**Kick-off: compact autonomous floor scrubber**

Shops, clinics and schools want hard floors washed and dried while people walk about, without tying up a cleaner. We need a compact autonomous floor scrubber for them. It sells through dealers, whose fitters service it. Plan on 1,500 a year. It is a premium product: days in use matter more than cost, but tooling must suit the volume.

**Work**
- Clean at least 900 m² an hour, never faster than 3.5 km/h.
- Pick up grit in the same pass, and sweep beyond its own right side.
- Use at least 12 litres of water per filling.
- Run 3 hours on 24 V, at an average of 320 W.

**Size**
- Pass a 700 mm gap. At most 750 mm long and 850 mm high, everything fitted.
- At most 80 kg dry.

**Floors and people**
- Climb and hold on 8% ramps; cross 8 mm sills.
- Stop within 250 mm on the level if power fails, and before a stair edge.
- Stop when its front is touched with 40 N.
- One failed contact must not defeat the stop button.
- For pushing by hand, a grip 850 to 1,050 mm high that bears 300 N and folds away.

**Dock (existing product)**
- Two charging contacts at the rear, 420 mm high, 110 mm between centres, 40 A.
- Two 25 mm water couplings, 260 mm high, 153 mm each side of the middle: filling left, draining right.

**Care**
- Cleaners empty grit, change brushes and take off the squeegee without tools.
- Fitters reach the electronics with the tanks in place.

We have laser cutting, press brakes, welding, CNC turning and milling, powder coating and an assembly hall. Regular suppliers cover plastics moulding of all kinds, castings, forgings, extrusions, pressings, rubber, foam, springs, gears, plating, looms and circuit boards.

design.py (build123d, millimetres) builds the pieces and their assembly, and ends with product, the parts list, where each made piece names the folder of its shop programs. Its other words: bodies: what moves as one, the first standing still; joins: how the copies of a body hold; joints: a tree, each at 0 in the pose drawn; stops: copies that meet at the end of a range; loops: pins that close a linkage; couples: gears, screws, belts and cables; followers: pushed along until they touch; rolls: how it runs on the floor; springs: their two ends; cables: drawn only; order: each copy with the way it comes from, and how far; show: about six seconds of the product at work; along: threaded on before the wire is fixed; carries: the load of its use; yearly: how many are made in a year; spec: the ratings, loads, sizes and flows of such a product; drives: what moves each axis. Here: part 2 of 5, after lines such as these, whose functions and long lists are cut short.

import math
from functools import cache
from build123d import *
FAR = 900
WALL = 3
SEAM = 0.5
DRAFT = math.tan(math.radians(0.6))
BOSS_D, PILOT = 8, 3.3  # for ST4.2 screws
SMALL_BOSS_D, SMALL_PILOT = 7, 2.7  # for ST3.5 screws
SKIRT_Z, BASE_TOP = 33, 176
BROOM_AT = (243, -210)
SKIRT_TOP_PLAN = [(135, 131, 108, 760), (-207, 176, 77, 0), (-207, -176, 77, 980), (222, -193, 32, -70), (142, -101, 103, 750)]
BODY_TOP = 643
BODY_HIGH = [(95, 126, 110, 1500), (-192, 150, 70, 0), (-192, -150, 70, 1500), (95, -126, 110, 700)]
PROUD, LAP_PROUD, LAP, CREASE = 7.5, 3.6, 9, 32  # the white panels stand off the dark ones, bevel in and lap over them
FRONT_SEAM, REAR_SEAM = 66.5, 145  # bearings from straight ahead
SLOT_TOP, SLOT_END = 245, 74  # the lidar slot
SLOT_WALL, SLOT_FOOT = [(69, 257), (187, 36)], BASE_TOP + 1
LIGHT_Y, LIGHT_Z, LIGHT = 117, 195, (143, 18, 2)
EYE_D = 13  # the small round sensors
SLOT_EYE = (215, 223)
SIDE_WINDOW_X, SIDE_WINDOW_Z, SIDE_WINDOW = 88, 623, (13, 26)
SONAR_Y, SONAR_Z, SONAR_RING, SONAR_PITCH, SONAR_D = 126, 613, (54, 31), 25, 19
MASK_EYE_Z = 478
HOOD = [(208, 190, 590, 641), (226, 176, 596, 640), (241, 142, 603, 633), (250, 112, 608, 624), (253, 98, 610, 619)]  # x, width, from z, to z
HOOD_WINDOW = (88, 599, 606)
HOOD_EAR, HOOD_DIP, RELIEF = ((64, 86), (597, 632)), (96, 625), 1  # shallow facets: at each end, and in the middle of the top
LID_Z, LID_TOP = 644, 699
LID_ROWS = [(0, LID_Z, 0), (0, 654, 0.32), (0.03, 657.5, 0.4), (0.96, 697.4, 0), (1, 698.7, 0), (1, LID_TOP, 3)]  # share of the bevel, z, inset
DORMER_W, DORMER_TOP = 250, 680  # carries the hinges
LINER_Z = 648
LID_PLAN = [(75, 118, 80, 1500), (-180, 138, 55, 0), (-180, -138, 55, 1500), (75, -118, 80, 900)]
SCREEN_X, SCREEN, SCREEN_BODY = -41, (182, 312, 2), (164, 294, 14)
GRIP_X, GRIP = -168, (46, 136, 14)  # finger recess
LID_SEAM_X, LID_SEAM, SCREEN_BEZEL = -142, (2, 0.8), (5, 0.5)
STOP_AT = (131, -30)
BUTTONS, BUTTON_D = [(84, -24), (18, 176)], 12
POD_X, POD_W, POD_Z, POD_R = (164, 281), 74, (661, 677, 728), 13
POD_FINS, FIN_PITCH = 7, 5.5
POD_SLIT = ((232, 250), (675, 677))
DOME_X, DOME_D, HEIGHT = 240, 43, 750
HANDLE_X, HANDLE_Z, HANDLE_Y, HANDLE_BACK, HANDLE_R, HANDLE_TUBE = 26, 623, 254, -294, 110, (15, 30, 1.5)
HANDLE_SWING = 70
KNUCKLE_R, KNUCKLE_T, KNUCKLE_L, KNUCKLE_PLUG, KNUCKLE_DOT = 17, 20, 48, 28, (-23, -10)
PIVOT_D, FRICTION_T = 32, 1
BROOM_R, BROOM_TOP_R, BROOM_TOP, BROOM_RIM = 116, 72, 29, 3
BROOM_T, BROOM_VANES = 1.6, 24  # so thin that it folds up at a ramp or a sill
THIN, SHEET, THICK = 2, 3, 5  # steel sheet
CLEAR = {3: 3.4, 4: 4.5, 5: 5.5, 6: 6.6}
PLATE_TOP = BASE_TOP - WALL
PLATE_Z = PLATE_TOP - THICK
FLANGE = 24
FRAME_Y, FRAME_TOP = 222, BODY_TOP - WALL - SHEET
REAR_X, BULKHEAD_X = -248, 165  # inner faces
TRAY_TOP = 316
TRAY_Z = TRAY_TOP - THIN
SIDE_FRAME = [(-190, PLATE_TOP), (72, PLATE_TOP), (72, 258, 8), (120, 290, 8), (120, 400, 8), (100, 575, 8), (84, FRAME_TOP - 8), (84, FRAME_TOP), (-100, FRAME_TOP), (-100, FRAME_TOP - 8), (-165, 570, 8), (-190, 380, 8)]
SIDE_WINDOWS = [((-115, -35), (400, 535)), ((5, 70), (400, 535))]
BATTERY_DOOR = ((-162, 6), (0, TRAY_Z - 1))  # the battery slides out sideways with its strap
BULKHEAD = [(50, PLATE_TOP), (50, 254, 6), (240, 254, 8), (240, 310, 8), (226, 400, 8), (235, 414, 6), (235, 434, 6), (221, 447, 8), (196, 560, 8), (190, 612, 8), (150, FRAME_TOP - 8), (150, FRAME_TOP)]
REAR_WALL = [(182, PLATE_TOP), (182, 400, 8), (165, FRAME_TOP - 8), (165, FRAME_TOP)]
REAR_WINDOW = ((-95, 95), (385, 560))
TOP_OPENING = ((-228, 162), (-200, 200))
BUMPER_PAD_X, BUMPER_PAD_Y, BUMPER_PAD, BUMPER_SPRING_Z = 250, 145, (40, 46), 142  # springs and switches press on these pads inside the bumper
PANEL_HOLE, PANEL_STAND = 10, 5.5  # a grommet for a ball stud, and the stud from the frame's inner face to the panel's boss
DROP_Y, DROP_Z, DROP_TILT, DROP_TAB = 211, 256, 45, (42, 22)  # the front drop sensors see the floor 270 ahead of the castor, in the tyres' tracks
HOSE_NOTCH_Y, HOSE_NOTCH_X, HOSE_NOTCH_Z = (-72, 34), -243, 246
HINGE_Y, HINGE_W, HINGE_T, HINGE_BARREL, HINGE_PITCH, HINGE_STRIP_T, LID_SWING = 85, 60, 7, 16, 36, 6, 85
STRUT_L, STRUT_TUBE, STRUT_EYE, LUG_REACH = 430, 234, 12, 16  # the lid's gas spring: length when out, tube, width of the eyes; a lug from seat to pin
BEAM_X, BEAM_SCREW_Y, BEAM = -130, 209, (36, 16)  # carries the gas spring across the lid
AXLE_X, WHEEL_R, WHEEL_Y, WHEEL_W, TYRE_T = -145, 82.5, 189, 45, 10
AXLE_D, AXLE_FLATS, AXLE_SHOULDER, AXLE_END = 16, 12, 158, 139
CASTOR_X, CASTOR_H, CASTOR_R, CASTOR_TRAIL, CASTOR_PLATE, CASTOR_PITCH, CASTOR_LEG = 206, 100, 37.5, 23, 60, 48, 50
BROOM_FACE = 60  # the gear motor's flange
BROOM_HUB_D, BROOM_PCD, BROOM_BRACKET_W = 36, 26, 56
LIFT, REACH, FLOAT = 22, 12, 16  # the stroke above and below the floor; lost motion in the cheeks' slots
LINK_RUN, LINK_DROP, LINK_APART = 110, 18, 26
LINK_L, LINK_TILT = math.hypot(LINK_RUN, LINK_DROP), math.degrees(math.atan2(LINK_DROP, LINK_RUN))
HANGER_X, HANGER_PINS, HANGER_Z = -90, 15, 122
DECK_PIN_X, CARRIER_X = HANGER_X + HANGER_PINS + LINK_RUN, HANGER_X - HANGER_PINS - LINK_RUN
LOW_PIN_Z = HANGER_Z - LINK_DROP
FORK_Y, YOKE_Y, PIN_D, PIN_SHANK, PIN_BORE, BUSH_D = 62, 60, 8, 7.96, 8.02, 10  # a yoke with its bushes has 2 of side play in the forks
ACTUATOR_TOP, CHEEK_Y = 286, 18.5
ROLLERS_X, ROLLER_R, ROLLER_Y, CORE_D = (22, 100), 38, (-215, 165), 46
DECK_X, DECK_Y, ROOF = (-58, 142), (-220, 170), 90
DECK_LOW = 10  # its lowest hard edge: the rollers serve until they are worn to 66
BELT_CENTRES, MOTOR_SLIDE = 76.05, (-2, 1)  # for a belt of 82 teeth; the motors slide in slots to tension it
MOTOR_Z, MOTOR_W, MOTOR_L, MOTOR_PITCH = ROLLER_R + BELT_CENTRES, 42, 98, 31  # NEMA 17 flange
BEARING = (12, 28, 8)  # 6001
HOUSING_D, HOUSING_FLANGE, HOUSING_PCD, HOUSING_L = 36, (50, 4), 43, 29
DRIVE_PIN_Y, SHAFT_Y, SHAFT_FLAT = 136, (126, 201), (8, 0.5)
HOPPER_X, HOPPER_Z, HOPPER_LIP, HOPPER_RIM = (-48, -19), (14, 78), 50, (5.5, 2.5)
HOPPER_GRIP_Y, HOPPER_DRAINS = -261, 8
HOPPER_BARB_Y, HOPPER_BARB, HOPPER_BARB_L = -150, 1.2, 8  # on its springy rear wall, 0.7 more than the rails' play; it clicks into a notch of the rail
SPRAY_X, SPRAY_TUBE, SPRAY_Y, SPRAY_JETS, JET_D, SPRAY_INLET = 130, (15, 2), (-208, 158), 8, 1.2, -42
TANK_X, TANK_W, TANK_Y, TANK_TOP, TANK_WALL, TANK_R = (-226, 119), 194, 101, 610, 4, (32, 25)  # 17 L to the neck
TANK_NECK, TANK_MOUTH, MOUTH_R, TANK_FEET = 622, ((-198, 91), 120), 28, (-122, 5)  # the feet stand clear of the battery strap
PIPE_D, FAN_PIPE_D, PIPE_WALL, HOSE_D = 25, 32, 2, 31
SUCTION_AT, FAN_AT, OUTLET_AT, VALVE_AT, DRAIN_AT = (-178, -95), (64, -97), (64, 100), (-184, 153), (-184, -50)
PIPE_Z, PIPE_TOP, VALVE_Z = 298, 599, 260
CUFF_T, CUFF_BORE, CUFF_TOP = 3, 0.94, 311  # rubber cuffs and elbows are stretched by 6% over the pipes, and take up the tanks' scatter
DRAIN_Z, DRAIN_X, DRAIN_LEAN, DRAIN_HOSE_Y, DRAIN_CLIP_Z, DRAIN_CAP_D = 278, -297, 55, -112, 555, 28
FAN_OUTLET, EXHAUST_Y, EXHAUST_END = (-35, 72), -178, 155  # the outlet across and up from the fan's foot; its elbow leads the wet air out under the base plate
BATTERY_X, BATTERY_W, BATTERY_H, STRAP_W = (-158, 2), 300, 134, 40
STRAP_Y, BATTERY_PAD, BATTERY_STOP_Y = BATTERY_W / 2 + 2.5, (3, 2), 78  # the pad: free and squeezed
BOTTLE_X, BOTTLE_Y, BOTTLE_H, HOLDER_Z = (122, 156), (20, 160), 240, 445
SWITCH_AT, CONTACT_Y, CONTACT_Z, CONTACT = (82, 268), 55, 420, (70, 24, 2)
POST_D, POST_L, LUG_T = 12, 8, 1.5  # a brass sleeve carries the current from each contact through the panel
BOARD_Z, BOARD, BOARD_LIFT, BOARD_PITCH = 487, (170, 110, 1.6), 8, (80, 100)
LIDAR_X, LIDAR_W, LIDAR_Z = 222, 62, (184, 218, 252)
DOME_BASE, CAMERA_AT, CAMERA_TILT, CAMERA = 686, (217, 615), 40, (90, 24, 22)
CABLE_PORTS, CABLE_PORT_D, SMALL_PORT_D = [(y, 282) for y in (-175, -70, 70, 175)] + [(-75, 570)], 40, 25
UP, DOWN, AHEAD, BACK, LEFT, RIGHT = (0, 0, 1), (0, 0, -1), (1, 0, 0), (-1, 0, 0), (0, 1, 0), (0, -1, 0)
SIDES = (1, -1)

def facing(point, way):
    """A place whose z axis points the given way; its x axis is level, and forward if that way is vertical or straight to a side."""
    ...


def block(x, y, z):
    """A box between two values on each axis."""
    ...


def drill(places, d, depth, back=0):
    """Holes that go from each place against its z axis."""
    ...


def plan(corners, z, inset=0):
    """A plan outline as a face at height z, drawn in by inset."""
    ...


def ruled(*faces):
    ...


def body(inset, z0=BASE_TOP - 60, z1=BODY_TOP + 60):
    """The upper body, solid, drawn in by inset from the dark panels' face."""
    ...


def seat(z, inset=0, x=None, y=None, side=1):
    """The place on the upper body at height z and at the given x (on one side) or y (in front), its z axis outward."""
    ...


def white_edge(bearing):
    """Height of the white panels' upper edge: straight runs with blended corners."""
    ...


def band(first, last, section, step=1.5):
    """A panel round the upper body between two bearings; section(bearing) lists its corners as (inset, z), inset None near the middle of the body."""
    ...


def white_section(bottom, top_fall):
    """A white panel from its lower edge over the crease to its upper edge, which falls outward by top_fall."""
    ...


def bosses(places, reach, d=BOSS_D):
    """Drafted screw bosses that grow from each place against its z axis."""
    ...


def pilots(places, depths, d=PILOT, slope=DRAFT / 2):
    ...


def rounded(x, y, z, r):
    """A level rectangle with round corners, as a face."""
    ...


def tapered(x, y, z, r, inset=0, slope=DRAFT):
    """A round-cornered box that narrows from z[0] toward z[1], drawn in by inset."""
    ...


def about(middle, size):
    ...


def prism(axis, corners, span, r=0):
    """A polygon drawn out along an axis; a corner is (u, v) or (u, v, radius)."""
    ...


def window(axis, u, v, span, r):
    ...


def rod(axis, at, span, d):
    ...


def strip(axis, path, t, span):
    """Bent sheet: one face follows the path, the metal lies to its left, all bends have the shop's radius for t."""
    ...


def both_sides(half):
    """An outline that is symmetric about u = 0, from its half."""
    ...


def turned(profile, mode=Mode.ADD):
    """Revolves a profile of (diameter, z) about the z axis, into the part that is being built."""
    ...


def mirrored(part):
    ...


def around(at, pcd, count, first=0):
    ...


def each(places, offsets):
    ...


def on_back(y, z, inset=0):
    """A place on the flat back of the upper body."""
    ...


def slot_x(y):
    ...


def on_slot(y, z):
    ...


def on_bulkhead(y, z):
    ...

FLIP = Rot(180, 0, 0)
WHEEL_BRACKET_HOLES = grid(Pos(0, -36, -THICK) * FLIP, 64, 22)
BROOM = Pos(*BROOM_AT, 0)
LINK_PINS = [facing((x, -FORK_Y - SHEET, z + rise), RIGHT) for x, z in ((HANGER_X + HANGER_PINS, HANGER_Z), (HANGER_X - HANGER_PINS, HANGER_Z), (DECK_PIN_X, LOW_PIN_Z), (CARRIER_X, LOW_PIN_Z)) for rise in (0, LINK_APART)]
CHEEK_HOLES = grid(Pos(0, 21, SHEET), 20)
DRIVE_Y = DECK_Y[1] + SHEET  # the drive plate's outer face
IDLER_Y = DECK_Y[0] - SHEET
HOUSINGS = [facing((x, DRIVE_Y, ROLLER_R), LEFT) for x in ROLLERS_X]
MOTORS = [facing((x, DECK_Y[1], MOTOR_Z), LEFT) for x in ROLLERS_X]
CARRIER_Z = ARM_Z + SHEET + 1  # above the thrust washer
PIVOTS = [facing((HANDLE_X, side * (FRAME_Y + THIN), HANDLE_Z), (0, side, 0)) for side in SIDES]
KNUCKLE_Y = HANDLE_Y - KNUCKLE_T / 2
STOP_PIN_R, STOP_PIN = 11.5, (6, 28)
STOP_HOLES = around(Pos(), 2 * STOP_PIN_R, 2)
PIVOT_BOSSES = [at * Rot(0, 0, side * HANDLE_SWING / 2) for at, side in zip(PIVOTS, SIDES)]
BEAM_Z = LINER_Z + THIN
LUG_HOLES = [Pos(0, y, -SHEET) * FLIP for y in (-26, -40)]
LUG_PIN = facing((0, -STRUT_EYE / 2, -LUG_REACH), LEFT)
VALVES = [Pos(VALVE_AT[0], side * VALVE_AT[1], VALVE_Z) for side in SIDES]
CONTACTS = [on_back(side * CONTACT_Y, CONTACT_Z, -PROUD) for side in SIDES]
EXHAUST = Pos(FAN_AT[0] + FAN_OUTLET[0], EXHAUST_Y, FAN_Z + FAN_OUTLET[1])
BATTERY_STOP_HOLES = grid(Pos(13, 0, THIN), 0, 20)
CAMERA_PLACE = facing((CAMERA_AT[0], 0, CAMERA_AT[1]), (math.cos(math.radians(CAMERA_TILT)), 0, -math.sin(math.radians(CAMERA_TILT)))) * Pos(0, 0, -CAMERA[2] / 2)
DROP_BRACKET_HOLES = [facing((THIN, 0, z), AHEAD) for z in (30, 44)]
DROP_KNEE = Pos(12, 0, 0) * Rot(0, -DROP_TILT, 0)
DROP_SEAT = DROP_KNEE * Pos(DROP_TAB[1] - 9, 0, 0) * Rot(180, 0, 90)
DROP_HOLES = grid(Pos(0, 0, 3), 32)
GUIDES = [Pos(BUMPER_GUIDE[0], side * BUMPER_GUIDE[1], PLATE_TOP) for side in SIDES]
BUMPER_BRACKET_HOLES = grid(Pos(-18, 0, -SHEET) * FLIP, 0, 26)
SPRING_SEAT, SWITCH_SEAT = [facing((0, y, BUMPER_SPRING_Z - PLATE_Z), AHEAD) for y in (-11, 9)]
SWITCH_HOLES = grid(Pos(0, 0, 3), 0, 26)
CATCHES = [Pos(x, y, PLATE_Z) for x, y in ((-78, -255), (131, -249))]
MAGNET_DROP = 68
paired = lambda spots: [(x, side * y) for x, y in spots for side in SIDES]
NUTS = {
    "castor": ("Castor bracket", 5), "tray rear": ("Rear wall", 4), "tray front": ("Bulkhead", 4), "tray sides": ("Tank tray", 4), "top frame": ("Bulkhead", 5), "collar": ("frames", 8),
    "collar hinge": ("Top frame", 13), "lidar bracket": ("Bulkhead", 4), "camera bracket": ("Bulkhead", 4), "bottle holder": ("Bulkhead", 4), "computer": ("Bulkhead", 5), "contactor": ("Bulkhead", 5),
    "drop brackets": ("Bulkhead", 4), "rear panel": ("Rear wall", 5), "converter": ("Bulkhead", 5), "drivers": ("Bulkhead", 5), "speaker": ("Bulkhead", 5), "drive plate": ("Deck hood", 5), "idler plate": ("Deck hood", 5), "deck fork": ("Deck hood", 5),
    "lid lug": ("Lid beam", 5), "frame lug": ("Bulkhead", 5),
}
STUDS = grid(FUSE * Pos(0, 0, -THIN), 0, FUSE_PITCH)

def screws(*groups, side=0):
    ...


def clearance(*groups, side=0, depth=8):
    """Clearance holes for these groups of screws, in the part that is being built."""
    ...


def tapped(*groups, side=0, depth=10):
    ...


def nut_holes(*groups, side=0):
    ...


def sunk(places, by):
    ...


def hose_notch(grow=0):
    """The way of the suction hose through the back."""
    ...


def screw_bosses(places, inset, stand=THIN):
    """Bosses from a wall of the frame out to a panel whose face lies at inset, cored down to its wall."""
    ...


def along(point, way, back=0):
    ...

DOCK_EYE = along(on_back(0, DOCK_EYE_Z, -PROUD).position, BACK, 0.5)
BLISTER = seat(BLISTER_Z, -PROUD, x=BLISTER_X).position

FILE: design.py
def blister(inset):
    """A teardrop swelling whose slanted face carries a sensor that looks down along the side."""
    tilt = math.radians(25)
    foot = Plane(BLISTER + Vector(0, -4 - inset, 9), UP, LEFT)
    face = Plane(BLISTER + Vector(0, 8 - inset * 1.1, 0), (0, math.sin(tilt), math.cos(tilt)), (0, math.cos(tilt), -math.sin(tilt)))
    oval = lambda plane, high, wide: Wire([Edge.make_spline([plane.from_local_coords(((high - 0.7 * inset) * math.cos(k * math.tau / 12), (wide - 0.7 * inset) * math.sin(k * math.tau / 12))) for k in range(12)], periodic=True)])
    return Solid.make_loft([oval(foot, 30, 21), oval(face, 14, 13)], ruled=True)


def slot_notch(grow=0):
    return window("y", (SLOT_END - grow, FAR), (0, SLOT_TOP + grow), (0, FAR), 6)


def make_left_panel():
    with BuildPart() as panel:
        add(band(FRONT_SEAM + 0.05, REAR_SEAM - 0.05, white_section(BASE_TOP + SEAM, -0.1)))
        add(slot_notch(), mode=Mode.SUBTRACT)
        add(blister(0).cut(body(WALL / 2 - PROUD)))
        add(blister(WALL), mode=Mode.SUBTRACT)
        drill([along(BLISTER, LEFT)], 8.2, 10, 20)
        screw_bosses(screws("side panels", side=1), -PROUD, PANEL_STAND)
    return panel.part


def make_right_panel():
    return mirrored(make_left_panel())


def rear_wells(grow=0):
    """Wells down to the rear wall, so that the panel is screwed on from outside."""
    return [Solid.make_cone(5 + grow * 0.8, 5.6 + grow * 0.8, 50, Plane(at).offset(-grow)) for at in screws("rear panel")]


def make_rear_panel():
    with BuildPart() as panel:
        add(band(REAR_SEAM + 0.05, 360 - REAR_SEAM - 0.05, white_section(BASE_TOP + SEAM, -0.1), 1))
        add(hose_notch(), mode=Mode.SUBTRACT)
        add([well & body(WALL / 2 - PROUD) for well in rear_wells(WALL)])
        add(rear_wells(), mode=Mode.SUBTRACT)
        clearance("rear panel")
        drill([DOCK_EYE], EYE_D + 0.2, 20, 20)
        add([rod("x", (at.position.Y, at.position.Z), (-FAR, REAR_X), POST_D + 1) for at in CONTACTS] + [rod("x", (DRAIN_AT[1], DRAIN_Z), (-FAR, REAR_X), PIPE_D + 3)], mode=Mode.SUBTRACT)
        add([rod("x", (at.position.Y, VALVE_Z), (-FAR, REAR_X), PIPE_D + 3) for at in VALVES] + [rod("x", SWITCH_AT, (-FAR, REAR_X), 36)], mode=Mode.SUBTRACT)
        add([rod("x", (at.position.Y, at.position.Z), (at.position.X - 5, REAR_X), CLEAR[4] + 0.5) for at in screws("contacts", "hose clip")], mode=Mode.SUBTRACT)
    return panel.part


def hood(inset):
    """The brow over the depth camera."""
    rows = [(x - inset * (k / (len(HOOD) - 1)) ** 3 - (k == 0) * inset, w - 2.6 * inset, z0 + inset * (1.1 - k * 0.1), z1 - inset * (1.1 - k * 0.1)) for k, (x, w, z0, z1) in enumerate(HOOD)]
    outline = lambda x, w, z0, z1: prism("x", [(-w / 2, z0), (w / 2, z0), (w * 0.4, z1), (-w * 0.4, z1)], (x, x + 1), (z1 - z0) * 0.28).faces().sort_by(Axis.X)[0]
    return Solid.make_loft([outline(*row).outer_wire() for row in rows])


def hood_facets():
    """Sunk into the brow; their walls lean, so that they draw forward."""
    (y0, y1), (z0, z1) = HOOD_EAR
    ear = lambda side: [(side * y0, z0 + 17, 3), (side * y1, z0, 2), (side * (y1 - 3), z1 - 8, 9), (side * (y0 + 2), z1, 4)]
    dip = both_sides([(HOOD_DIP[0] / 2, HOOD_DIP[1], 4), (HOOD_DIP[0] / 2 + 12, BODY_TOP + 4, 2)])
    facets = [Solid.extrude_taper(prism("x", outline, (HOOD[0][0], FAR)).faces().sort_by(Axis.X)[0].fix(), (50, 0, 0), -1) for outline in (ear(1), ear(-1), dip)]
    return [facet.cut(hood(RELIEF), body(-RELIEF)) for facet in facets]


MASK_EYE = along(seat(MASK_EYE_Z, y=0).position, AHEAD, 2)
SONARS = [along(seat(SONAR_Z, y=side * SONAR_Y + way * SONAR_PITCH / 2).position, AHEAD, -1) for side in SIDES for way in SIDES]


def sonar_rings(grow=0):
    stadium = lambda side, less: window("x", about(side * SONAR_Y, SONAR_RING[0] - less), about(SONAR_Z, SONAR_RING[1] - less), (BULKHEAD_X, FAR), (SONAR_RING[1] - less) / 2)
    return [stadium(side, -2 * grow).cut(stadium(side, 4 + 2 * grow), body(1 + grow)) for side in SIDES]


def make_mask():
    section = lambda a: [(0, white_edge(a) - LAP), (0, BODY_TOP), (WALL, BODY_TOP - 0.1), (WALL, white_edge(a) - LAP + 0.1)]
    with BuildPart() as mask:
        add(band(-FRONT_SEAM + 0.05, FRONT_SEAM - 0.05, section))
        add(hood(0).cut(body(WALL / 2), *hood_facets()))
        add(hood(WALL), mode=Mode.SUBTRACT)
        add(window("x", about(0, HOOD_WINDOW[0]), HOOD_WINDOW[1:], (BULKHEAD_X, FAR), 3), mode=Mode.SUBTRACT)
        add(sonar_rings(), mode=Mode.SUBTRACT)
        drill(SONARS, SONAR_D + 0.2, 20, 20)
        drill([MASK_EYE], EYE_D + 2.2, 20, 20)
        screw_bosses(screws("mask"), 0, PANEL_STAND)
    return mask.part


SIDE_EYES = [along(seat(SIDE_WINDOW_Z, x=SIDE_WINDOW_X, side=side).position, (0, side, 0), 1) for side in SIDES]


def collar_holes(side):
    """Openings in one side of the collar: the handle's pivot and the side camera's window."""
    span = (side * (FRAME_Y + 6), side * 400)
    return [rod("y", (HANDLE_X, HANDLE_Z), span, PIVOT_D + 1), window("y", about(SIDE_WINDOW_X, SIDE_WINDOW[0]), about(SIDE_WINDOW_Z, SIDE_WINDOW[1]), span, SIDE_WINDOW[0] / 2)]


def hinge_holes(group):
    return [rod("x", (at.position.Y, (at * Pos(0, 0, -HINGE_T - WALL / 2)).position.Z), (-400, at.position.X + HINGE_T + WALL + 1), CLEAR[6] + 0.2) for at in screws(group)]


def top_opening(grow=0):
    (x0, x1), (y0, y1) = TOP_OPENING
    return window("z", (x0 - grow, x1 + grow), (y0 - grow, y1 + grow), (FRAME_TOP - 3, FAR), 22)


def seam_sector(bearing, z=(0, FAR)):
    """All that lies ahead of the seams at this bearing on both sides."""
    x, y = FAR * math.cos(math.radians(bearing)), FAR * math.sin(math.radians(bearing))
    return prism("z", [(0, 0), (x, -y), (FAR, -FAR), (FAR, FAR), (x, y)], z)


def make_collar():
    low = lambda a: white_edge(a) - LAP
    with BuildPart() as collar:
        add(body(0, 560, BODY_TOP))
        add([body(WALL, 550, BODY_TOP - WALL), top_opening(), seam_sector(FRONT_SEAM + 0.05)], mode=Mode.SUBTRACT)
        add(band(FRONT_SEAM - 3, 363 - FRONT_SEAM, lambda a: [(-20, 540), (-20, low(a)), (20, low(a)), (20, 540)], 3), mode=Mode.SUBTRACT)
        add([*collar_holes(1), *collar_holes(-1), *hinge_holes("collar hinge")], mode=Mode.SUBTRACT)
        clearance("collar", depth=4)
    return collar.part


SLOT_EYES = [along((slot_x(SLOT_EYE[0]), side * SLOT_EYE[0], SLOT_EYE[1]), AHEAD, 2) for side in SIDES]
LIGHTS = [on_slot(side * LIGHT_Y, LIGHT_Z) for side in SIDES]


def slot_room(inset):
    """The open air of the lidar slot, grown by inset into its wall and ceiling."""
    (x0, y0), (x1, y1) = SLOT_WALL
    back = inset * math.hypot(x1 - x0, y1 - y0) / (y0 - y1)
    knee = y1 + (inset - back) * (y0 - y1) / (x1 - x0)
    half = [(x1 - inset, knee, 12), (slot_x(400) - back, 400), (400, 400)]
    ceiling = lambda x: SLOT_TOP + SEAM + inset + (x - x0) * DRAFT
    return prism("z", half + [(c[0], -c[1], *c[2:]) for c in half[::-1]], (0, FAR)) & prism("y", [(-100, 100), (500, 100), (500, ceiling(500)), (-100, ceiling(-100))], (-FAR, FAR))


def lidar_notch():
    return prism("z", [(SLOT_WALL[1][0] + 2, -LIDAR_W / 2 - 1), (400, -LIDAR_W / 2 - 4), (400, LIDAR_W / 2 + 4), (SLOT_WALL[1][0] + 2, LIDAR_W / 2 + 1)], (SLOT_TOP - 5, FAR))


def drop_notch(y):
    """A drop sensor looks down through the slot's ceiling."""
    return prism("z", [(184, y - 13, 3), (400, y - 16), (400, y + 16), (184, y + 13, 3)], (SLOT_TOP - 5, FAR))


def make_slot_liner():
    with BuildPart() as liner:
        add(slot_room(WALL))
        add(body(WALL + SEAM - PROUD, SLOT_FOOT, SLOT_TOP + 20), mode=Mode.INTERSECT)
        add([slot_room(0), lidar_notch()], mode=Mode.SUBTRACT)
        add([drop_notch(side * DROP_Y) for side in SIDES], mode=Mode.SUBTRACT)
        seats, reach = sunk(screws("slot liner"), THIN), SLOT_WALL[1][0] - WALL - BULKHEAD_X - THIN
        add(bosses(seats, reach + 1))
        pilots(seats, [reach] * len(seats))
        drill(SLOT_EYES, EYE_D + 0.2, 20, 20)
        add([window("x", about(side * LIGHT_Y, LIGHT[0] * 0.8), about(LIGHT_Z, LIGHT[1] - 7), (0, FAR), 5) for side in SIDES], mode=Mode.SUBTRACT)
    return liner.part


def make_light_diffuser():
    with BuildPart() as diffuser:
        with BuildSketch():
            SlotOverall(*LIGHT[:2])
        extrude(amount=LIGHT[2])
    return diffuser.part


# ---------------------------------------------------------------- the lid
def lid_plan(share):
    return [tuple(u + (v - u) * share for u, v in zip(low, high)) for low, high in zip(BODY_HIGH, LID_PLAN)]


@cache
def lid_body(inset, low=LID_Z):
    """The lid, solid: rim, bevel and flat top, with the dormer for the hinges and without the recesses."""
    rows = LID_ROWS if not inset else [(0, low, inset - (LID_Z - low) * 0.032), (0, 656 - 0.55 * inset, 0.32 + inset), (1, LID_TOP - inset, 0.4 * inset)]
    foot, head = on_back(0, 660, inset).position, on_back(0, DORMER_TOP - inset, inset).position
    start = on_back(0, 648, inset).position
    side = lambda z: DORMER_W / 2 - inset - (z - LID_Z) * 2 * DRAFT
    dormer = ruled(*[Face(Wire.make_polygon([(p.X, -side(p.Z), p.Z), (-225, -side(p.Z), p.Z), (-225, side(p.Z), p.Z), (p.X, side(p.Z), p.Z)])) for p in (start, head)])
    return ruled(*[plan(lid_plan(share), z, less) for share, z, less in rows]).fuse(dormer)


def grip_recess(grow=0):
    return tapered(about(GRIP_X, GRIP[0]), about(0, GRIP[1]), (LID_TOP + (1 if not grow else -1), LID_TOP - GRIP[2] - grow), 10, -grow, 0.3)


def screen_recess(grow=0):
    return window("z", about(SCREEN_X, SCREEN[0] + 1 + 2 * grow), about(0, SCREEN[1] + 1 + 2 * grow), (LID_TOP - SCREEN[2] - grow * 0.8, LID_TOP + (1 if not grow else -1)), 6 + grow)


def dome_opening(grow=0):
    """Under the pod: the way of the lidar's foot and lead."""
    return window("z", (POD_X[0] + 9 - grow, 206 + grow), about(0, POD_W - 9 + 2 * grow), (660, FAR), 3)


def make_lid():
    with BuildPart() as lid:
        add(lid_body(0))
        add(lid_body(WALL, LID_Z - 5), mode=Mode.SUBTRACT)
        add([grip_recess(WALL), screen_recess(WALL)])
        add([grip_recess(), screen_recess(), dome_opening()], mode=Mode.SUBTRACT)
        add(prism("y", [(LID_SEAM_X, LID_TOP - LID_SEAM[1]), *[(LID_SEAM_X + way * LID_SEAM[0], LID_TOP + LID_SEAM[1]) for way in SIDES]], (-FAR, FAR)), mode=Mode.SUBTRACT)
        add(window("z", about(SCREEN_X, SCREEN_BODY[0] + 1), about(0, SCREEN_BODY[1] + 1), (LID_Z, FAR), 3), mode=Mode.SUBTRACT)
        drill([Pos(*STOP_AT, LID_TOP)], 22.3, 6, 1)  # 22 mm control hole, IEC 60947-5-1
        drill([Pos(*at, LID_TOP) for at in BUTTONS], BUTTON_D + 0.2, 6, 1)
        add(hinge_holes("lid hinge"), mode=Mode.SUBTRACT)
        seats = sunk(screws("lid liner"), THIN) + sunk(screws("lid beam"), 2 * THIN)
        add([boss & lid_body(WALL / 2, LID_Z - 5) for boss in bosses(seats, 50)])
        add([Solid.make_cone(PILOT / 2, PILOT / 2 - 50 * DRAFT / 2, 50, Plane(at * FLIP)) & lid_body(WALL, LID_Z - 5) for at in seats], mode=Mode.SUBTRACT)
        seats, reach = sunk(screws("dome foot"), THIN), LID_TOP - WALL - DOME_BASE
        add(bosses(seats, reach + 1, SMALL_BOSS_D))
        pilots(seats, [reach] * len(seats), SMALL_PILOT)
    return lid.part


def make_lid_liner():
    with BuildPart() as liner:
        extrude(plan(BODY_HIGH, LINER_Z, WALL + 1), amount=THIN, dir=UP)
        clearance("lid liner", "lid beam")
        add([window("z", (-228, -190), (-16, 16), (LID_Z, FAR), 12), window("z", about(BEAM_X, 26), (-50, 0), (LID_Z, FAR), 2)], mode=Mode.SUBTRACT)  # for the leads and the lug
    return liner.part


def make_lid_beam():
    (x0, x1), top, end = about(BEAM_X, BEAM[0]), BEAM_Z + BEAM[1], BEAM_SCREW_Y + 7
    with BuildPart() as beam:
        add(strip("y", [(x0, top), (x0, BEAM_Z), (x1, BEAM_Z), (x1, top)], THIN, (10 - end, end - 10)))
        add(window("z", (x0 + 7, x1 - 7), (-end, end), (BEAM_Z, BEAM_Z + THIN), 4))
        clearance("lid beam")
        nut_holes("lid lug")
    return beam.part


def make_strut_lug():
    half, face = 11, -STRUT_EYE / 2
    with BuildPart() as lug:
        add(strip("x", [(face, -LUG_REACH - half), (face, 0), (-48, 0)], SHEET, (-half, half)))
        add(prism("y", both_sides([(half, 1), (half, -LUG_REACH - half, half)]), (-FAR, FAR)), mode=Mode.INTERSECT)
        drill([LUG_PIN], 6.1, SHEET)
        drill(LUG_HOLES, CLEAR[5], SHEET)
    return lug.part


def pod_body(inset, low=640):
    outline = lambda z, less: rounded((POD_X[0] + less, POD_X[1] - less), about(0, POD_W - 2 * less), z, POD_R - less)
    lean, top = lambda z: (z - POD_Z[0]) * 1.5 * DRAFT + inset, POD_Z[2] - inset
    return ruled(outline(low, lean(low)), outline(top - 2.5, lean(top)), outline(top, lean(top) + 2.5))


def pod_underside(lift=0):
    """What lies below the pod's lower edge: the lid, and a line that rises to the nose."""
    return lid_body(0).moved(Pos(0, 0, 0.2 + lift)), prism("y", [(150, 600), (300, 600), (300, POD_Z[1] + 3 + lift), (205, POD_Z[0] + lift), (150, POD_Z[0] + lift)], (-FAR, FAR))


def pod_fins():
    """Grooves between the cooling fins of the nose."""
    return [block((POD_X[1] - 2.2, 400), about(0, POD_W - 2 * POD_R + 4), about(POD_Z[2] - 8 - k * FIN_PITCH, 2.5)) for k in range(POD_FINS)]


def pod_slit(side):
    return window("y", *POD_SLIT, (side * (POD_W / 2 - 6), side * FAR), 1)


def make_pod():
    with BuildPart() as pod:
        add(pod_body(0))
        add(pod_body(WALL, 630), mode=Mode.SUBTRACT)
        add(list(pod_underside()), mode=Mode.SUBTRACT)
        add(pod_fins() + [pod_slit(side) for side in SIDES], mode=Mode.SUBTRACT)
        drill([Pos(DOME_X, 0, POD_Z[2])], DOME_D + 2, 6, 1)
        seats, reach = sunk(screws("pod"), THIN), POD_Z[2] - WALL - DOME_BASE
        add(bosses(seats, reach + 1, BOSS_D - 0.4))
        pilots(seats, [11 * PILOT] * len(seats), PILOT + 0.2, DRAFT)
    return pod.part


def make_dome_foot():
    with BuildPart() as foot:
        add(prism("z", [(106, -9), (150, -9), (176, -30), (POD_X[1] - 9, -30), (POD_X[1] - 9, 30), (106, 30)], (DOME_BASE - THIN, DOME_BASE), 4))
        clearance("dome foot", "dome", "pod")
        drill([Pos(186, 0, DOME_BASE)], 18, THIN)
    return foot.part


# ---------------------------------------------------------------- the handle
HANDLE_START = HANDLE_X - KNUCKLE_L


def make_handle():
    wide, high, wall = HANDLE_TUBE
    with BuildPart() as handle:
        with BuildLine(Plane.XY.offset(HANDLE_Z)) as path:
            FilletPolyline((HANDLE_START, HANDLE_Y), (HANDLE_BACK, HANDLE_Y), (HANDLE_BACK, -HANDLE_Y), (HANDLE_START, -HANDLE_Y), radius=HANDLE_R)
        with BuildSketch(Plane((HANDLE_START, HANDLE_Y, HANDLE_Z), LEFT, AHEAD)):
            RectangleRounded(wide, high, 2 * wall)
            RectangleRounded(wide - 2 * wall, high - 2 * wall, wall, mode=Mode.SUBTRACT)
        sweep(path=path.wire())
        clearance("knuckles", depth=wall + 0.5)
    return handle.part


KNUCKLE_RECESS, PIVOT_BORE = (22, 10.7), 8.1  # the recess takes the pivot bolt's head
DOT_HOLE, STOP_SLOT = (7, 6), (STOP_PIN[0] + 0.1, 5.5)
PLUG = (HANDLE_TUBE[1] - 2 * HANDLE_TUBE[2] - 0.3, HANDLE_TUBE[0] - 2 * HANDLE_TUBE[2] - 0.2, 2)  # goes into the tube


def knuckle(side):
    with BuildPart() as part:
        add(prism("z", [(-KNUCKLE_L, -KNUCKLE_R), (KNUCKLE_R, -KNUCKLE_R, KNUCKLE_R), (KNUCKLE_R, KNUCKLE_R, KNUCKLE_R), (-KNUCKLE_L, KNUCKLE_R)], (0, KNUCKLE_T)))
        add(window("x", about(0, PLUG[0]), about(KNUCKLE_T / 2, PLUG[1]), (-KNUCKLE_L - KNUCKLE_PLUG, -KNUCKLE_L), PLUG[2]))
        drill([Pos(0, 0, KNUCKLE_T)], PIVOT_BORE, KNUCKLE_T)
        drill([Pos(0, 0, KNUCKLE_T)], *KNUCKLE_RECESS)
        drill([Pos(KNUCKLE_DOT[0], -side * KNUCKLE_DOT[1], KNUCKLE_T)], *DOT_HOLE)
        drill([Pos(-KNUCKLE_L - KNUCKLE_PLUG / 2, 0, KNUCKLE_T)], 4, KNUCKLE_T)
        with BuildSketch():  # the stop pins run in these slots
            for middle in (0, 180):
                with BuildLine() as run:
                    CenterArc((0, 0), STOP_PIN_R, middle - HANDLE_SWING / 2, HANDLE_SWING)
                SlotArc(run.wire(), STOP_SLOT[0])
        extrude(amount=STOP_SLOT[1], mode=Mode.SUBTRACT)
    return part.part


def make_left_knuckle():
    return knuckle(1)


def make_right_knuckle():
    return knuckle(-1)


CAP_PROFILE = [(0, 1.5), (27, 1.5), (28, 1), (28, 0), (22.08, 0), (22.08, -6.5), (21.5, -7), (18, -7), (18, -0.5), (0, -0.5)]  # its spigot is knurled
PIVOT_L = KNUCKLE_Y - FRICTION_T - FRAME_Y - THIN
PIVOT_PROFILE = [(PIVOT_BORE, 0), (PIVOT_D - 1, 0), (PIVOT_D, 0.5), (PIVOT_D, PIVOT_L - 3.5), (40, PIVOT_L - 3.5), (40, PIVOT_L - 1.5), (37, PIVOT_L), (PIVOT_BORE, PIVOT_L)]
STOP_PIN_SEAT, FRICTION_HOLES = STOP_PIN[0] - 0.03, (PIVOT_BORE + 0.2, STOP_PIN[0] + 0.3)


def make_pivot_cap():
    with BuildPart() as cap:
        turned(CAP_PROFILE)
    return cap.part


def make_pivot_boss():
    with BuildPart() as boss:
        turned(PIVOT_PROFILE)
        drill(sunk(STOP_HOLES, -PIVOT_L), STOP_PIN_SEAT, PIVOT_L)
    return boss.part


def make_friction_washer():
    with BuildPart() as washer:
        with BuildSketch():
            Circle(KNUCKLE_R)
            Circle(FRICTION_HOLES[0] / 2, mode=Mode.SUBTRACT)
            with Locations(STOP_HOLES):
                Circle(FRICTION_HOLES[1] / 2, mode=Mode.SUBTRACT)
        extrude(amount=FRICTION_T)
    return washer.part


# ---------------------------------------------------------------- the side broom
def broom_body(inset, low=BROOM_RIM):
    """The broom's cone, drawn in by inset and carried on down to low."""
    slope = (BROOM_R - BROOM_TOP_R) / (BROOM_TOP - BROOM_RIM)
    rim = lambda z: BROOM_R - (z - BROOM_RIM) * slope - inset * math.hypot(1, slope)
    return Solid.make_cone(rim(low), rim(BROOM_TOP - inset), BROOM_TOP - inset - low, Plane.XY.offset(low))


def make_side_broom():
    with BuildPart() as broom:
        add(broom_body(0))
        add(broom_body(BROOM_T, -1), mode=Mode.SUBTRACT)
        vane = prism("x", [(-0.5, 0), (0.5, 0), (0.8, BROOM_TOP), (-0.8, BROOM_TOP)], (BROOM_TOP_R + 14, BROOM_R - 3)) & broom_body(BROOM_T / 2, -1)
        with PolarLocations(0, BROOM_VANES):  # only these soft vanes touch the floor; they flick the grit that passes under the rim
            add(vane)
        drill([Pos(0, 0, BROOM_TOP)], 14.2, BROOM_T)
        drill([BROOM.inverse() * at for at in screws("broom")], CLEAR[4], 5, 1)
    return broom.part


# ---------------------------------------------------------------- the frame
PLATE_PORTS = [(DECK_PIN_X, 0, 34), (CARRIER_X, 0, 34), (EXHAUST.position.X, EXHAUST_Y, FAN_PIPE_D + 2 * CUFF_T + 0.5)]  # actuators and exhaust air
PLATE_GROMMETS = [Pos(x, y, PLATE_TOP) for x, y in [(30, 112), (98, 112), (SPRAY_X + 4, SPRAY_INLET), *paired([(102, 40)]), (-205, -108)]]
BULKHEAD_GROMMETS, TRAY_GROMMET = [on_bulkhead(*at) for at in CABLE_PORTS], Pos(140, -10, TRAY_TOP)
PLATE_THREADS = ("wheel brackets", "castor bracket", "hanger", "cheeks", "broom bracket", "catches", "rear drop sensors", "bumper brackets", "side frames", "rear wall", "battery strap", "battery stops", "pump", "solenoid", "doser", "skirts")

def make_base_plate():
    with BuildPart() as plate:
        extrude(plan(SKIRT_TOP_PLAN, PLATE_Z, 6), amount=THICK, dir=UP)
        add(window("z", (-FAR, HOSE_NOTCH_X), HOSE_NOTCH_Y, (0, FAR), 12), mode=Mode.SUBTRACT)
        for x, y, d in PLATE_PORTS:
            drill([Pos(x, y, PLATE_TOP)], d, THICK)
        drill(PLATE_GROMMETS, SMALL_PORT_D, THICK)
        tapped(*PLATE_THREADS, depth=12)
        drill(GUIDES, 5, THICK)
        clearance("fan")
    return plate.part


def make_wheel_bracket():
    drop = PLATE_Z - WHEEL_R
    with BuildPart() as bracket:
        add(strip("x", [(0, -drop - 20), (0, 0), (-58, 0)], THICK, (-44, 44)))
        add(prism("y", both_sides([(44, 1), (44, -35, 10), (32, -drop - 20, 12)]), (-60, 1)), mode=Mode.INTERSECT)
        with BuildSketch(Plane.XZ):  # keys the axle by its flats
            with Locations((0, -drop)):
                Circle(AXLE_D / 2 + 0.1)
                Rectangle(AXLE_FLATS + 0.2, 2 * AXLE_D, mode=Mode.INTERSECT)
        extrude(amount=THICK, mode=Mode.SUBTRACT)
        drill(WHEEL_BRACKET_HOLES, CLEAR[5], THICK)
    return bracket.part


def make_castor_bracket():
    leg, foot = CASTOR_LEG + SHEET, CASTOR_LEG + 34
    with BuildPart() as bracket:
        add(strip("x", [(-foot, PLATE_Z - SHEET), (-leg, PLATE_Z - SHEET), (-leg, CASTOR_H), (leg, CASTOR_H), (leg, PLATE_Z - SHEET), (foot, PLATE_Z - SHEET)], SHEET, about(CASTOR_X, 70)))
        clearance("castor bracket")
        nut_holes("castor")
    return bracket.part


def make_bumper_bracket():
    low = BUMPER_SPRING_Z - PLATE_Z - 19
    with BuildPart() as bracket:
        add(strip("y", [(0, low), (0, 0), (-28, 0)], SHEET, about(0, 44)))
        drill(BUMPER_BRACKET_HOLES, CLEAR[5], SHEET)
        drill([SPRING_SEAT], 6, SHEET)
        drill(each([SWITCH_SEAT], SWITCH_HOLES), 3, 2 * SHEET)
    return bracket.part


def make_drop_bracket():
    """Its tab tilts a drop sensor ahead."""
    (wide, long), knee, tip = DROP_TAB, DROP_KNEE.position, (DROP_KNEE * Pos(DROP_TAB[1], 0, 0)).position
    with BuildPart() as bracket:
        add(strip("y", [(0, 52), (0, 0), (knee.X, 0), (tip.X, tip.Z)], THIN, about(0, 20)))
        add(window("z", (long - 17, long), about(0, wide), (0, THIN), 2).moved(DROP_KNEE))
        drill(DROP_BRACKET_HOLES, CLEAR[4], THIN)
        drill(each([DROP_SEAT], DROP_HOLES), 3, 3 + THIN)
    return bracket.part


def make_broom_bracket():
    x, y = BROOM_AT
    with BuildPart() as bracket:
        add(strip("y", [(x - 84, PLATE_Z - THICK), (x - 40, PLATE_Z - THICK), (x - 40, BROOM_FACE - THICK), (x + 23, BROOM_FACE - THICK)], THICK, about(y, BROOM_BRACKET_W)))
        add(window("z", (0, x + 23), about(y, BROOM_BRACKET_W), (0, FAR), 22), mode=Mode.INTERSECT)
        drill([BROOM * Pos(0, 0, BROOM_FACE)], 22.2, THICK)
        clearance("broom bracket", "broom motor")
    return bracket.part


def make_hatch_catch():
    with BuildPart() as catch:
        add(strip("x", [(36, 0), (-THIN, 0), (-THIN, -MAGNET_DROP - 9)], SHEET, (-8, 8)))
        drill([CATCHES[0].inverse() * at for at in screws("catches")[:2]], CLEAR[5], SHEET)
    return catch.part


def make_left_frame():
    with BuildPart() as frame:
        add(strip("x", [(FRAME_Y + THIN - FLANGE, PLATE_TOP), (FRAME_Y + THIN, PLATE_TOP), (FRAME_Y + THIN, FRAME_TOP), (FRAME_Y + THIN - FLANGE, FRAME_TOP)], THIN, (-200, 130)))
        add(prism("y", SIDE_FRAME, (0, FAR)), mode=Mode.INTERSECT)
        add([window("y", x, z, (FRAME_Y - 1, FAR), 12) for x, z in SIDE_WINDOWS] + [window("y", *BATTERY_DOOR, (0, FAR), 3)], mode=Mode.SUBTRACT)
        nut_holes("collar", side=1)
        clearance("side frames", "tray sides", side=1)
        drill(screws("side panels", side=1), PANEL_HOLE, THIN)
        drill([facing((at.position.X, FRAME_Y + THIN, at.position.Z), LEFT) for at in screws("level sensors")], CLEAR[4], THIN)
        drill(PIVOTS[:1], PIVOT_BORE, THIN)
        drill(each(PIVOT_BOSSES[:1], STOP_HOLES), STOP_PIN[0] + 0.1, THIN)
    return frame.part


def make_right_frame():
    return mirrored(make_left_frame())


def make_rear_wall():
    outside = REAR_X - THIN
    with BuildPart() as wall:
        add(strip("y", [(outside + FLANGE - 2, FRAME_TOP), (outside, FRAME_TOP), (outside, PLATE_TOP), (outside + FLANGE, PLATE_TOP)], THIN, (-200, 200)))
        add(prism("x", both_sides(REAR_WALL), (-FAR, 0)), mode=Mode.INTERSECT)
        add([window("x", *REAR_WINDOW, (-FAR, 0), 12), window("x", (HOSE_NOTCH_Y[0] - 10, 56), (0, HOSE_NOTCH_Z), (-FAR, 0), 12)], mode=Mode.SUBTRACT)
        add([rod("x", (at.position.Y, VALVE_Z), (-FAR, 0), PIPE_D + 1) for at in VALVES] + [rod("x", SWITCH_AT, (-FAR, 0), 23)], mode=Mode.SUBTRACT)
        add(rod("x", (DRAIN_AT[1], DRAIN_Z), (-FAR, 0), PIPE_D + 2 * CUFF_T - SEAM), mode=Mode.SUBTRACT)
        nut_holes("tray rear", "collar", "rear panel")
        clearance("rear wall", "valves", "main switch")
    return wall.part


def make_bulkhead():
    with BuildPart() as wall:
        add(strip("y", [(BULKHEAD_X + FLANGE, FRAME_TOP), (BULKHEAD_X, FRAME_TOP), (BULKHEAD_X, PLATE_TOP)], THIN, (-250, 250)))
        add(prism("x", both_sides(BULKHEAD), (0, FAR)), mode=Mode.INTERSECT)
        drill(BULKHEAD_GROMMETS, CABLE_PORT_D, THIN)
        clearance("slot liner", "front shell")
        drill(screws("mask"), PANEL_HOLE, THIN)
        nut_holes(*[group for group, (piece, _) in NUTS.items() if piece == "Bulkhead"])
        drill(sunk(screws("board"), BOARD[2] + BOARD_LIFT), 4.2, THIN)
    return wall.part


TANK_SEATS = [(x, side * TANK_Y) for x in TANK_FEET for side in SIDES]
TRAY_PORTS = [(*SUCTION_AT, 40), (*FAN_AT, 46), (*OUTLET_AT, 50), (*DRAIN_AT, 34), (VALVE_AT[0], VALVE_AT[1], 38), (VALVE_AT[0], -VALVE_AT[1], 38)]


def make_tank_tray():
    top = TRAY_TOP + FLANGE - 2
    with BuildPart() as tray:
        add(strip("x", [(-FRAME_Y, top), (-FRAME_Y, TRAY_Z), (FRAME_Y, TRAY_Z), (FRAME_Y, top)], THIN, (-190, 120)))
        add(strip("y", [(REAR_X, top), (REAR_X, TRAY_Z), (BULKHEAD_X, TRAY_Z), (BULKHEAD_X, top)], THIN, (-190, 190)))
        add(window("z", (REAR_X + 7, BULKHEAD_X - 7), about(0, 2 * FRAME_Y - 14), (TRAY_Z, TRAY_TOP), 20))
        drill([Pos(x, y, TRAY_TOP) for x, y in TANK_SEATS], 51, THIN)
        for x, y, d in TRAY_PORTS:
            drill([Pos(x, y, TRAY_TOP)], d, THIN)
        clearance("tray rear", "tray front")
        nut_holes("tray sides")
        drill([TRAY_GROMMET], SMALL_PORT_D, THIN)
    return tray.part


def make_top_frame():
    """A ring under the collar; its rear flange takes the lid's hinges."""
    top, half = FRAME_TOP + SHEET, HINGE_Y + HINGE_W / 2
    knee, foot = [on_back(0, z, WALL).position for z in (top, top - 26)]
    with BuildPart() as frame:
        extrude(plan(BODY_HIGH, FRAME_TOP, WALL + 2), amount=SHEET, dir=UP)
        add([top_opening(), window("z", (-FAR, REAR_X - 2), about(0, 2 * half + 12), (0, FAR), 2)], mode=Mode.SUBTRACT)
        add([window("z", about(HANDLE_X, 20), (side * (FRAME_Y + 1), side * FAR), (0, FAR), 2) for side in SIDES], mode=Mode.SUBTRACT)  # for the pivot bosses
        add(strip("y", [(REAR_X, top), (knee.X, top), (foot.X, foot.Z)], SHEET, (-half, half)))
        clearance("top frame", "collar")
        nut_holes("collar hinge")
    return frame.part


def make_hinge_strip():
    with BuildPart() as plate:
        add(window("z", about(0, 2 * HINGE_Y + HINGE_W), about(0, 18), (-HINGE_STRIP_T, 0), 3))
        drill([Pos(side * HINGE_Y + way * HINGE_PITCH / 2, 0, 0) for side in SIDES for way in SIDES], 6, HINGE_STRIP_T)
    return plate.part


def make_battery_strap():
    top, leg = PLATE_TOP + BATTERY_H + BATTERY_PAD[1], STRAP_Y
    with BuildPart() as strap:
        add(strip("x", [(-leg - 27, PLATE_TOP), (-leg, PLATE_TOP), (-leg, top), (leg, top), (leg, PLATE_TOP), (leg + 27, PLATE_TOP)], THIN, about(sum(BATTERY_X) / 2, STRAP_W)))
        clearance("battery strap")
        drill(STUDS, 4, 0, THIN)
    return strap.part


def make_battery_stop():
    """Four of them hold the battery fore and aft."""
    with BuildPart() as stop:
        add(strip("y", [(SEAM, 22), (SEAM, 0), (22, 0)], THIN, about(0, 36)))
        drill(BATTERY_STOP_HOLES, CLEAR[5], THIN)
    return stop.part


def make_bottle_holder():
    x, (y0, y1) = BOTTLE_X[0] - THIN - 0.5, (BOTTLE_Y[0] - THIN - 0.5, BOTTLE_Y[1] + THIN + 0.5)
    with BuildPart() as holder:
        add(strip("z", [(BULKHEAD_X - THIN, y1 + 19), (BULKHEAD_X - THIN, y1), (x, y1), (x, y0), (BULKHEAD_X - THIN, y0), (BULKHEAD_X - THIN, y0 - 19)], THIN, about(HOLDER_Z, 20)))
        clearance("bottle holder")
    return holder.part


def make_lidar_bracket():
    with BuildPart() as bracket:
        add(strip("y", [(BULKHEAD_X + THIN, LIDAR_Z[2] + 30), (BULKHEAD_X + THIN, LIDAR_Z[2]), (LIDAR_X + 30, LIDAR_Z[2])], THIN, (-30, 30)))
        clearance("lidar", "lidar bracket")
        drill([Pos(LIDAR_X, 0, LIDAR_Z[2] + THIN)], 18, THIN)
    return bracket.part


def make_camera_bracket():
    tip, knee = [(CAMERA_PLACE * Pos(0, v, -THIN)).position for v in (9, -20)]
    with BuildPart() as bracket:
        add(strip("y", [(tip.X, tip.Z), (knee.X, knee.Z), (BULKHEAD_X + THIN, knee.Z), (BULKHEAD_X + THIN, 577)], THIN, (-30, 30)))
        clearance("camera", "camera bracket", depth=THIN)
    return bracket.part


# ---------------------------------------------------------------- the lifts: hanger, yokes and forks
def fork(web_z, tip_z, x, pins):
    """A channel whose two legs carry link pins."""
    y = FORK_Y + SHEET
    path = [(-y, tip_z), (-y, web_z), (y, web_z), (y, tip_z)]
    add(strip("x", path if tip_z > web_z else path[::-1], SHEET, x))
    add(prism("y", [(x[0], web_z), (x[1], web_z), (x[1], tip_z, 10), (x[0], tip_z, 10)], (-y, y)), mode=Mode.INTERSECT)
    drill(pins, PIN_BORE, 2 * y)


def make_hanger():
    with BuildPart() as hanger:
        fork(PLATE_Z, HANGER_Z - 10, about(HANGER_X, 2 * HANGER_PINS + 22), LINK_PINS[:4])
        clearance("hanger")
    return hanger.part


def make_deck_fork():
    with BuildPart() as part:
        fork(ROOF, LOW_PIN_Z + LINK_APART + 10, about(DECK_PIN_X, 40), LINK_PINS[4:6])
        clearance("deck fork")
    return part.part


def make_carrier():
    with BuildPart() as carrier:
        fork(CARRIER_Z, LOW_PIN_Z + LINK_APART + 10, (CARRIER_X - 18, CARRIER_X + 39), LINK_PINS[6:])
        drill([Pos(CARRIER_X, 0, CARRIER_Z + SHEET)], 10.2, SHEET)
        drill(screws("swing stop"), 6.1, SHEET)
    return carrier.part


def make_yoke():
    """Two links joined by a web, so that what hangs on them can't roll."""
    eye, web, reach = 8, 16, 30
    with BuildPart() as yoke:
        add(strip("x", [(YOKE_Y, -eye), (YOKE_Y, web), (-YOKE_Y, web), (-YOKE_Y, -eye)], SHEET, (-eye, LINK_L + eye)))
        add(prism("y", [(-eye, -eye, eye), (LINK_L + eye, -eye, eye), (LINK_L + eye, eye, eye), (LINK_L - reach, eye), (LINK_L - reach, web), (reach, web), (reach, eye), (-eye, eye, eye)], (-FAR, FAR)), mode=Mode.INTERSECT)
        add([rod("y", (x, 0), (-FAR, FAR), BUSH_D) for x in (0, LINK_L)], mode=Mode.SUBTRACT)
    return yoke.part


def make_cheek():
    """The actuator hangs at the bottom of the slot; once its load stands on the floor, its pin rises and the load floats."""
    pin, top = ACTUATOR_TOP - PLATE_TOP, ACTUATOR_TOP - PLATE_TOP + FLOAT + 10
    with BuildPart() as cheek:
        add(strip("x", [(0, top), (0, 0), (30, 0)], SHEET, (-18, 18)))
        add(prism("y", both_sides([(18, 0), (18, 40, 20), (11, top, 9)]), (0, FAR)), mode=Mode.INTERSECT)
        add(window("y", about(0, PIN_D + 0.2), about(pin + FLOAT / 2, FLOAT + PIN_SHANK), (0, SHEET), PIN_D / 2 + 0.1), mode=Mode.SUBTRACT)
        drill(CHEEK_HOLES, CLEAR[5], SHEET)
    return cheek.part


CLIP_GROOVE, CLIP_PLAY, PIN_END = (6, 0.8), 0.75, 3.6  # DIN 6799 - 6; the play takes up the scatter of a bent fork


def pin_profile(grip):
    """A pin with a groove for an E-clip beyond each end of its grip, which runs from z = 0 down."""
    d, (root, wide) = PIN_SHANK, CLIP_GROOVE
    end = [(d, CLIP_PLAY), (root, CLIP_PLAY), (root, CLIP_PLAY + wide), (d, CLIP_PLAY + wide), (d, PIN_END - 0.6), (d - 1.2, PIN_END), (0, PIN_END)]
    return [(across, -grip - z) for across, z in end[::-1]] + end


LINK_GRIP, TOP_GRIP = 2 * (FORK_Y + SHEET), 2 * (CHEEK_Y + SHEET)


def make_link_pin():
    with BuildPart() as pin:
        turned(pin_profile(LINK_GRIP))
    return pin.part


def make_actuator_pin():
    with BuildPart() as pin:
        turned(pin_profile(TOP_GRIP))
    return pin.part


BROOM_HUB_L = BROOM_FACE - THICK - 3 - BROOM_TOP
BROOM_HUB_PROFILE = [(8, -BROOM_T), (13, -BROOM_T), (14, -BROOM_T + 0.5), (14, 0), (BROOM_HUB_D, 0), (BROOM_HUB_D, 8.5), (BROOM_HUB_D - 1, 9), (18, 9), (18, BROOM_HUB_L - 0.5), (17, BROOM_HUB_L), (8, BROOM_HUB_L)]
BROOM_SET_SCREW = facing((3, 0, 18), AHEAD) * Pos(0, 0, 6)


def make_broom_hub():
    with BuildPart() as hub:
        turned(BROOM_HUB_PROFILE)
        drill(around(Pos(0, 0, 9), BROOM_PCD, 3, 60), 4, 9)
        drill([BROOM_SET_SCREW], 4, 7, 1)
    return hub.part


# ---------------------------------------------------------------- the scrubbing deck
JETS = [(SPRAY_X, ROLLER_Y[0] + (k + 0.5) * (ROLLER_Y[1] - ROLLER_Y[0]) / SPRAY_JETS) for k in range(SPRAY_JETS)]
DECK_TABS = (((-54, -9), (48, 74)), ((-46, 110),))  # left and right
TAB_TOP, RAIL_TOP = ROOF + 22, HOPPER_Z[1] - HOPPER_RIM[1]
RAIL_W, RAIL_FLANGE = 9, 300  # the welded flange stops short of the right tyre
HOPPER_RAILS = [Pos(sum(HOPPER_X) / 2, sum(DECK_Y) / 2, 0) * Rot(0, 0, turn) for turn in (0, 180)]


def make_deck_hood():
    (x0, x1), (y0, y1) = DECK_X, DECK_Y
    with BuildPart() as hood_sheet:
        add(strip("y", [(x1, 22), (x1, ROOF), (x0, ROOF)], THIN, (y0 + 6, y1 - 6)))
        add(block((HOPPER_X[0] - SEAM - 2 * RAIL_W, x0), about(sum(DECK_Y) / 2, RAIL_FLANGE), (ROOF - THIN, ROOF)))
        add([block(about(x, MOTOR_W + 4), (y1 - 12, y1), (ROOF - THIN, ROOF)) for x in ROLLERS_X])  # shields the motors from spray
        for span in DECK_TABS[0]:
            add(strip("x", [(y1 - 12, ROOF - THIN), (y1, ROOF - THIN), (y1, TAB_TOP)], THIN, span))
        for span in DECK_TABS[1]:
            add(strip("x", [(y0, TAB_TOP), (y0, ROOF - THIN), (y0 + 12, ROOF - THIN)], THIN, span))
        drill([Pos(x, y, ROOF) for x, y in JETS], 5, THIN)
        nut_holes("drive plate", "idler plate", "deck fork")
    return hood_sheet.part


def make_hopper_rail():
    """The hopper hangs by its rim between two of them, and slides out sideways."""
    lip, barb = (HOPPER_X[1] - HOPPER_X[0]) / 2 + SEAM, HOPPER_BARB_Y - sum(DECK_Y) / 2
    with BuildPart() as rail:
        add(strip("y", [(lip, RAIL_TOP - THIN), (lip + RAIL_W, RAIL_TOP - THIN), (lip + RAIL_W, ROOF - 2 * THIN), (lip + 2 * RAIL_W, ROOF - 2 * THIN)], THIN, about(0, DECK_Y[1] - DECK_Y[0] - 12)))
        for side in SIDES:
            add([block((lip, lip + HOPPER_BARB + SEAM), about(side * barb, HOPPER_BARB_L + 2), (0, RAIL_TOP)), block((0, FAR), (side * RAIL_FLANGE / 2, side * FAR), (ROOF - 7, FAR))], mode=Mode.SUBTRACT)
    return rail.part


def make_drive_plate():
    span = (DECK_Y[1], DRIVE_Y)
    with BuildPart() as plate:
        add(prism("y", [(DECK_X[0], DECK_LOW), (DECK_X[1], DECK_LOW), (DECK_X[1], MOTOR_Z + 26), (-12, MOTOR_Z + 26), (DECK_X[0], TAB_TOP + 2)], span, 8))
        drill(HOUSINGS, HOUSING_D + 0.1, SHEET)
        for places, d in ((MOTORS, 22.2), (screws("motors"), CLEAR[3])):
            add([window("y", about(at.position.X, d), (at.position.Z + MOTOR_SLIDE[0] - d / 2, at.position.Z + MOTOR_SLIDE[1] + d / 2), span, d / 2) for at in places], mode=Mode.SUBTRACT)
        clearance("drive plate")
        tapped("housings", "belt cover")
    return plate.part


def make_idler_plate():
    span, (notch_x, notch_z), low = (IDLER_Y, DECK_Y[0]), (HOPPER_X[1] + HOPPER_RIM[0] + 2, HOPPER_Z[1] + 3), HOPPER_Z[0]
    with BuildPart() as plate:
        add(prism("y", [(DECK_X[0], notch_z), (notch_x, notch_z, 2), (notch_x, low), (134, low, 18), (134, 84), (112, 84), (112, TAB_TOP), (DECK_X[0], TAB_TOP)], span, 6))
        clearance("idler plate", "stubs")
    return plate.part


def hopper_body(inset, top=HOPPER_Z[1]):
    y, rise = (DECK_Y[0] + 0.6, DECK_Y[1] - 0.6), top - HOPPER_Z[1]
    return tapered(HOPPER_X, y, (top, HOPPER_Z[0] + inset), 5, inset - rise * DRAFT)


def hopper_mouth(lift=0):
    """The front wall is cut down, so that the rear roller throws grit over it."""
    y0, y1 = DECK_Y[0] + 18, DECK_Y[1] - 18
    return prism("x", [(y0 + 2 - lift, HOPPER_LIP - lift), (y1 - 2 + lift, HOPPER_LIP - lift), (y1 + lift, 120), (y0 - lift, 120)], (sum(HOPPER_X) / 2, 0), 4)


def make_hopper():
    with BuildPart() as hopper:
        add(hopper_body(0))
        add(window("z", (HOPPER_X[0] - HOPPER_RIM[0], HOPPER_X[1] + HOPPER_RIM[0]), (HOPPER_GRIP_Y, DECK_Y[1] - 0.3), (RAIL_TOP, HOPPER_Z[1]), 6))
        barb = lambda z, tip: Face(Wire.make_polygon([(tip + back, HOPPER_BARB_Y + side * (HOPPER_BARB_L / 2 + back), z) for side, back in ((1, 0), (-1, 0), (-1, 2.5), (1, 2.5))]))
        add(ruled(barb(RAIL_TOP - 8, HOPPER_X[0] - SEAM - HOPPER_BARB + 0.2), barb(RAIL_TOP, HOPPER_X[0] - SEAM - HOPPER_BARB)))
        add([hopper_body(2.2, HOPPER_Z[1] + 5), hopper_mouth()], mode=Mode.SUBTRACT)
        drill([Pos(sum(HOPPER_X) / 2, HOPPER_GRIP_Y + 18, HOPPER_Z[1])], 22, HOPPER_RIM[1])  # for a finger
        drill([Pos(sum(HOPPER_X) / 2, DECK_Y[0] + (k + 0.5) * (DECK_Y[1] - DECK_Y[0]) / HOPPER_DRAINS, HOPPER_Z[0] + 3) for k in range(HOPPER_DRAINS)], 2.5, 4)
    return hopper.part


def make_spray_bar():
    size, wall = SPRAY_TUBE
    with BuildPart() as bar:
        add(window("y", about(SPRAY_X, size), (ROOF, ROOF + size), SPRAY_Y, 3))
        add(window("y", about(SPRAY_X, size - 2 * wall), (ROOF + wall, ROOF + size - wall), SPRAY_Y, 1), mode=Mode.SUBTRACT)
        drill([Pos(x, y, ROOF + wall + 1) for x, y in JETS], JET_D, wall + 1)
        drill([Pos(SPRAY_X, SPRAY_INLET, ROOF + size)], 5, wall + 1)
    return bar.part


# The housing's z runs outward from the drive plate: seal, bearing, shoulder, bearing.
SEAL_W, SHOULDER = 7, 6
BEARING_BORE, BEARING_SEAT = BEARING[1] - 0.02, BEARING[0] + 0.01  # N7 and k5
HOUSING_END = HOUSING_FLANGE[1] - HOUSING_L
BEARINGS_Z = (HOUSING_END + SEAL_W, HOUSING_FLANGE[1] - BEARING[2])
HOUSING_PROFILE = [(BEARING[1] + 1, HOUSING_END), (HOUSING_D - 1, HOUSING_END), (HOUSING_D, HOUSING_END + 0.5), (HOUSING_D, 0), (HOUSING_FLANGE[0], 0), HOUSING_FLANGE, (BEARING[1] + 1, HOUSING_FLANGE[1]), (BEARING_BORE, HOUSING_FLANGE[1] - 0.5),
                   (BEARING_BORE, BEARINGS_Z[1]), (24, BEARINGS_Z[1]), (24, BEARINGS_Z[1] - SHOULDER), (BEARING_BORE, BEARINGS_Z[1] - SHOULDER), (BEARING_BORE, HOUSING_END + 0.5)]
SHAFT_Z = tuple(y - DRIVE_Y for y in SHAFT_Y)
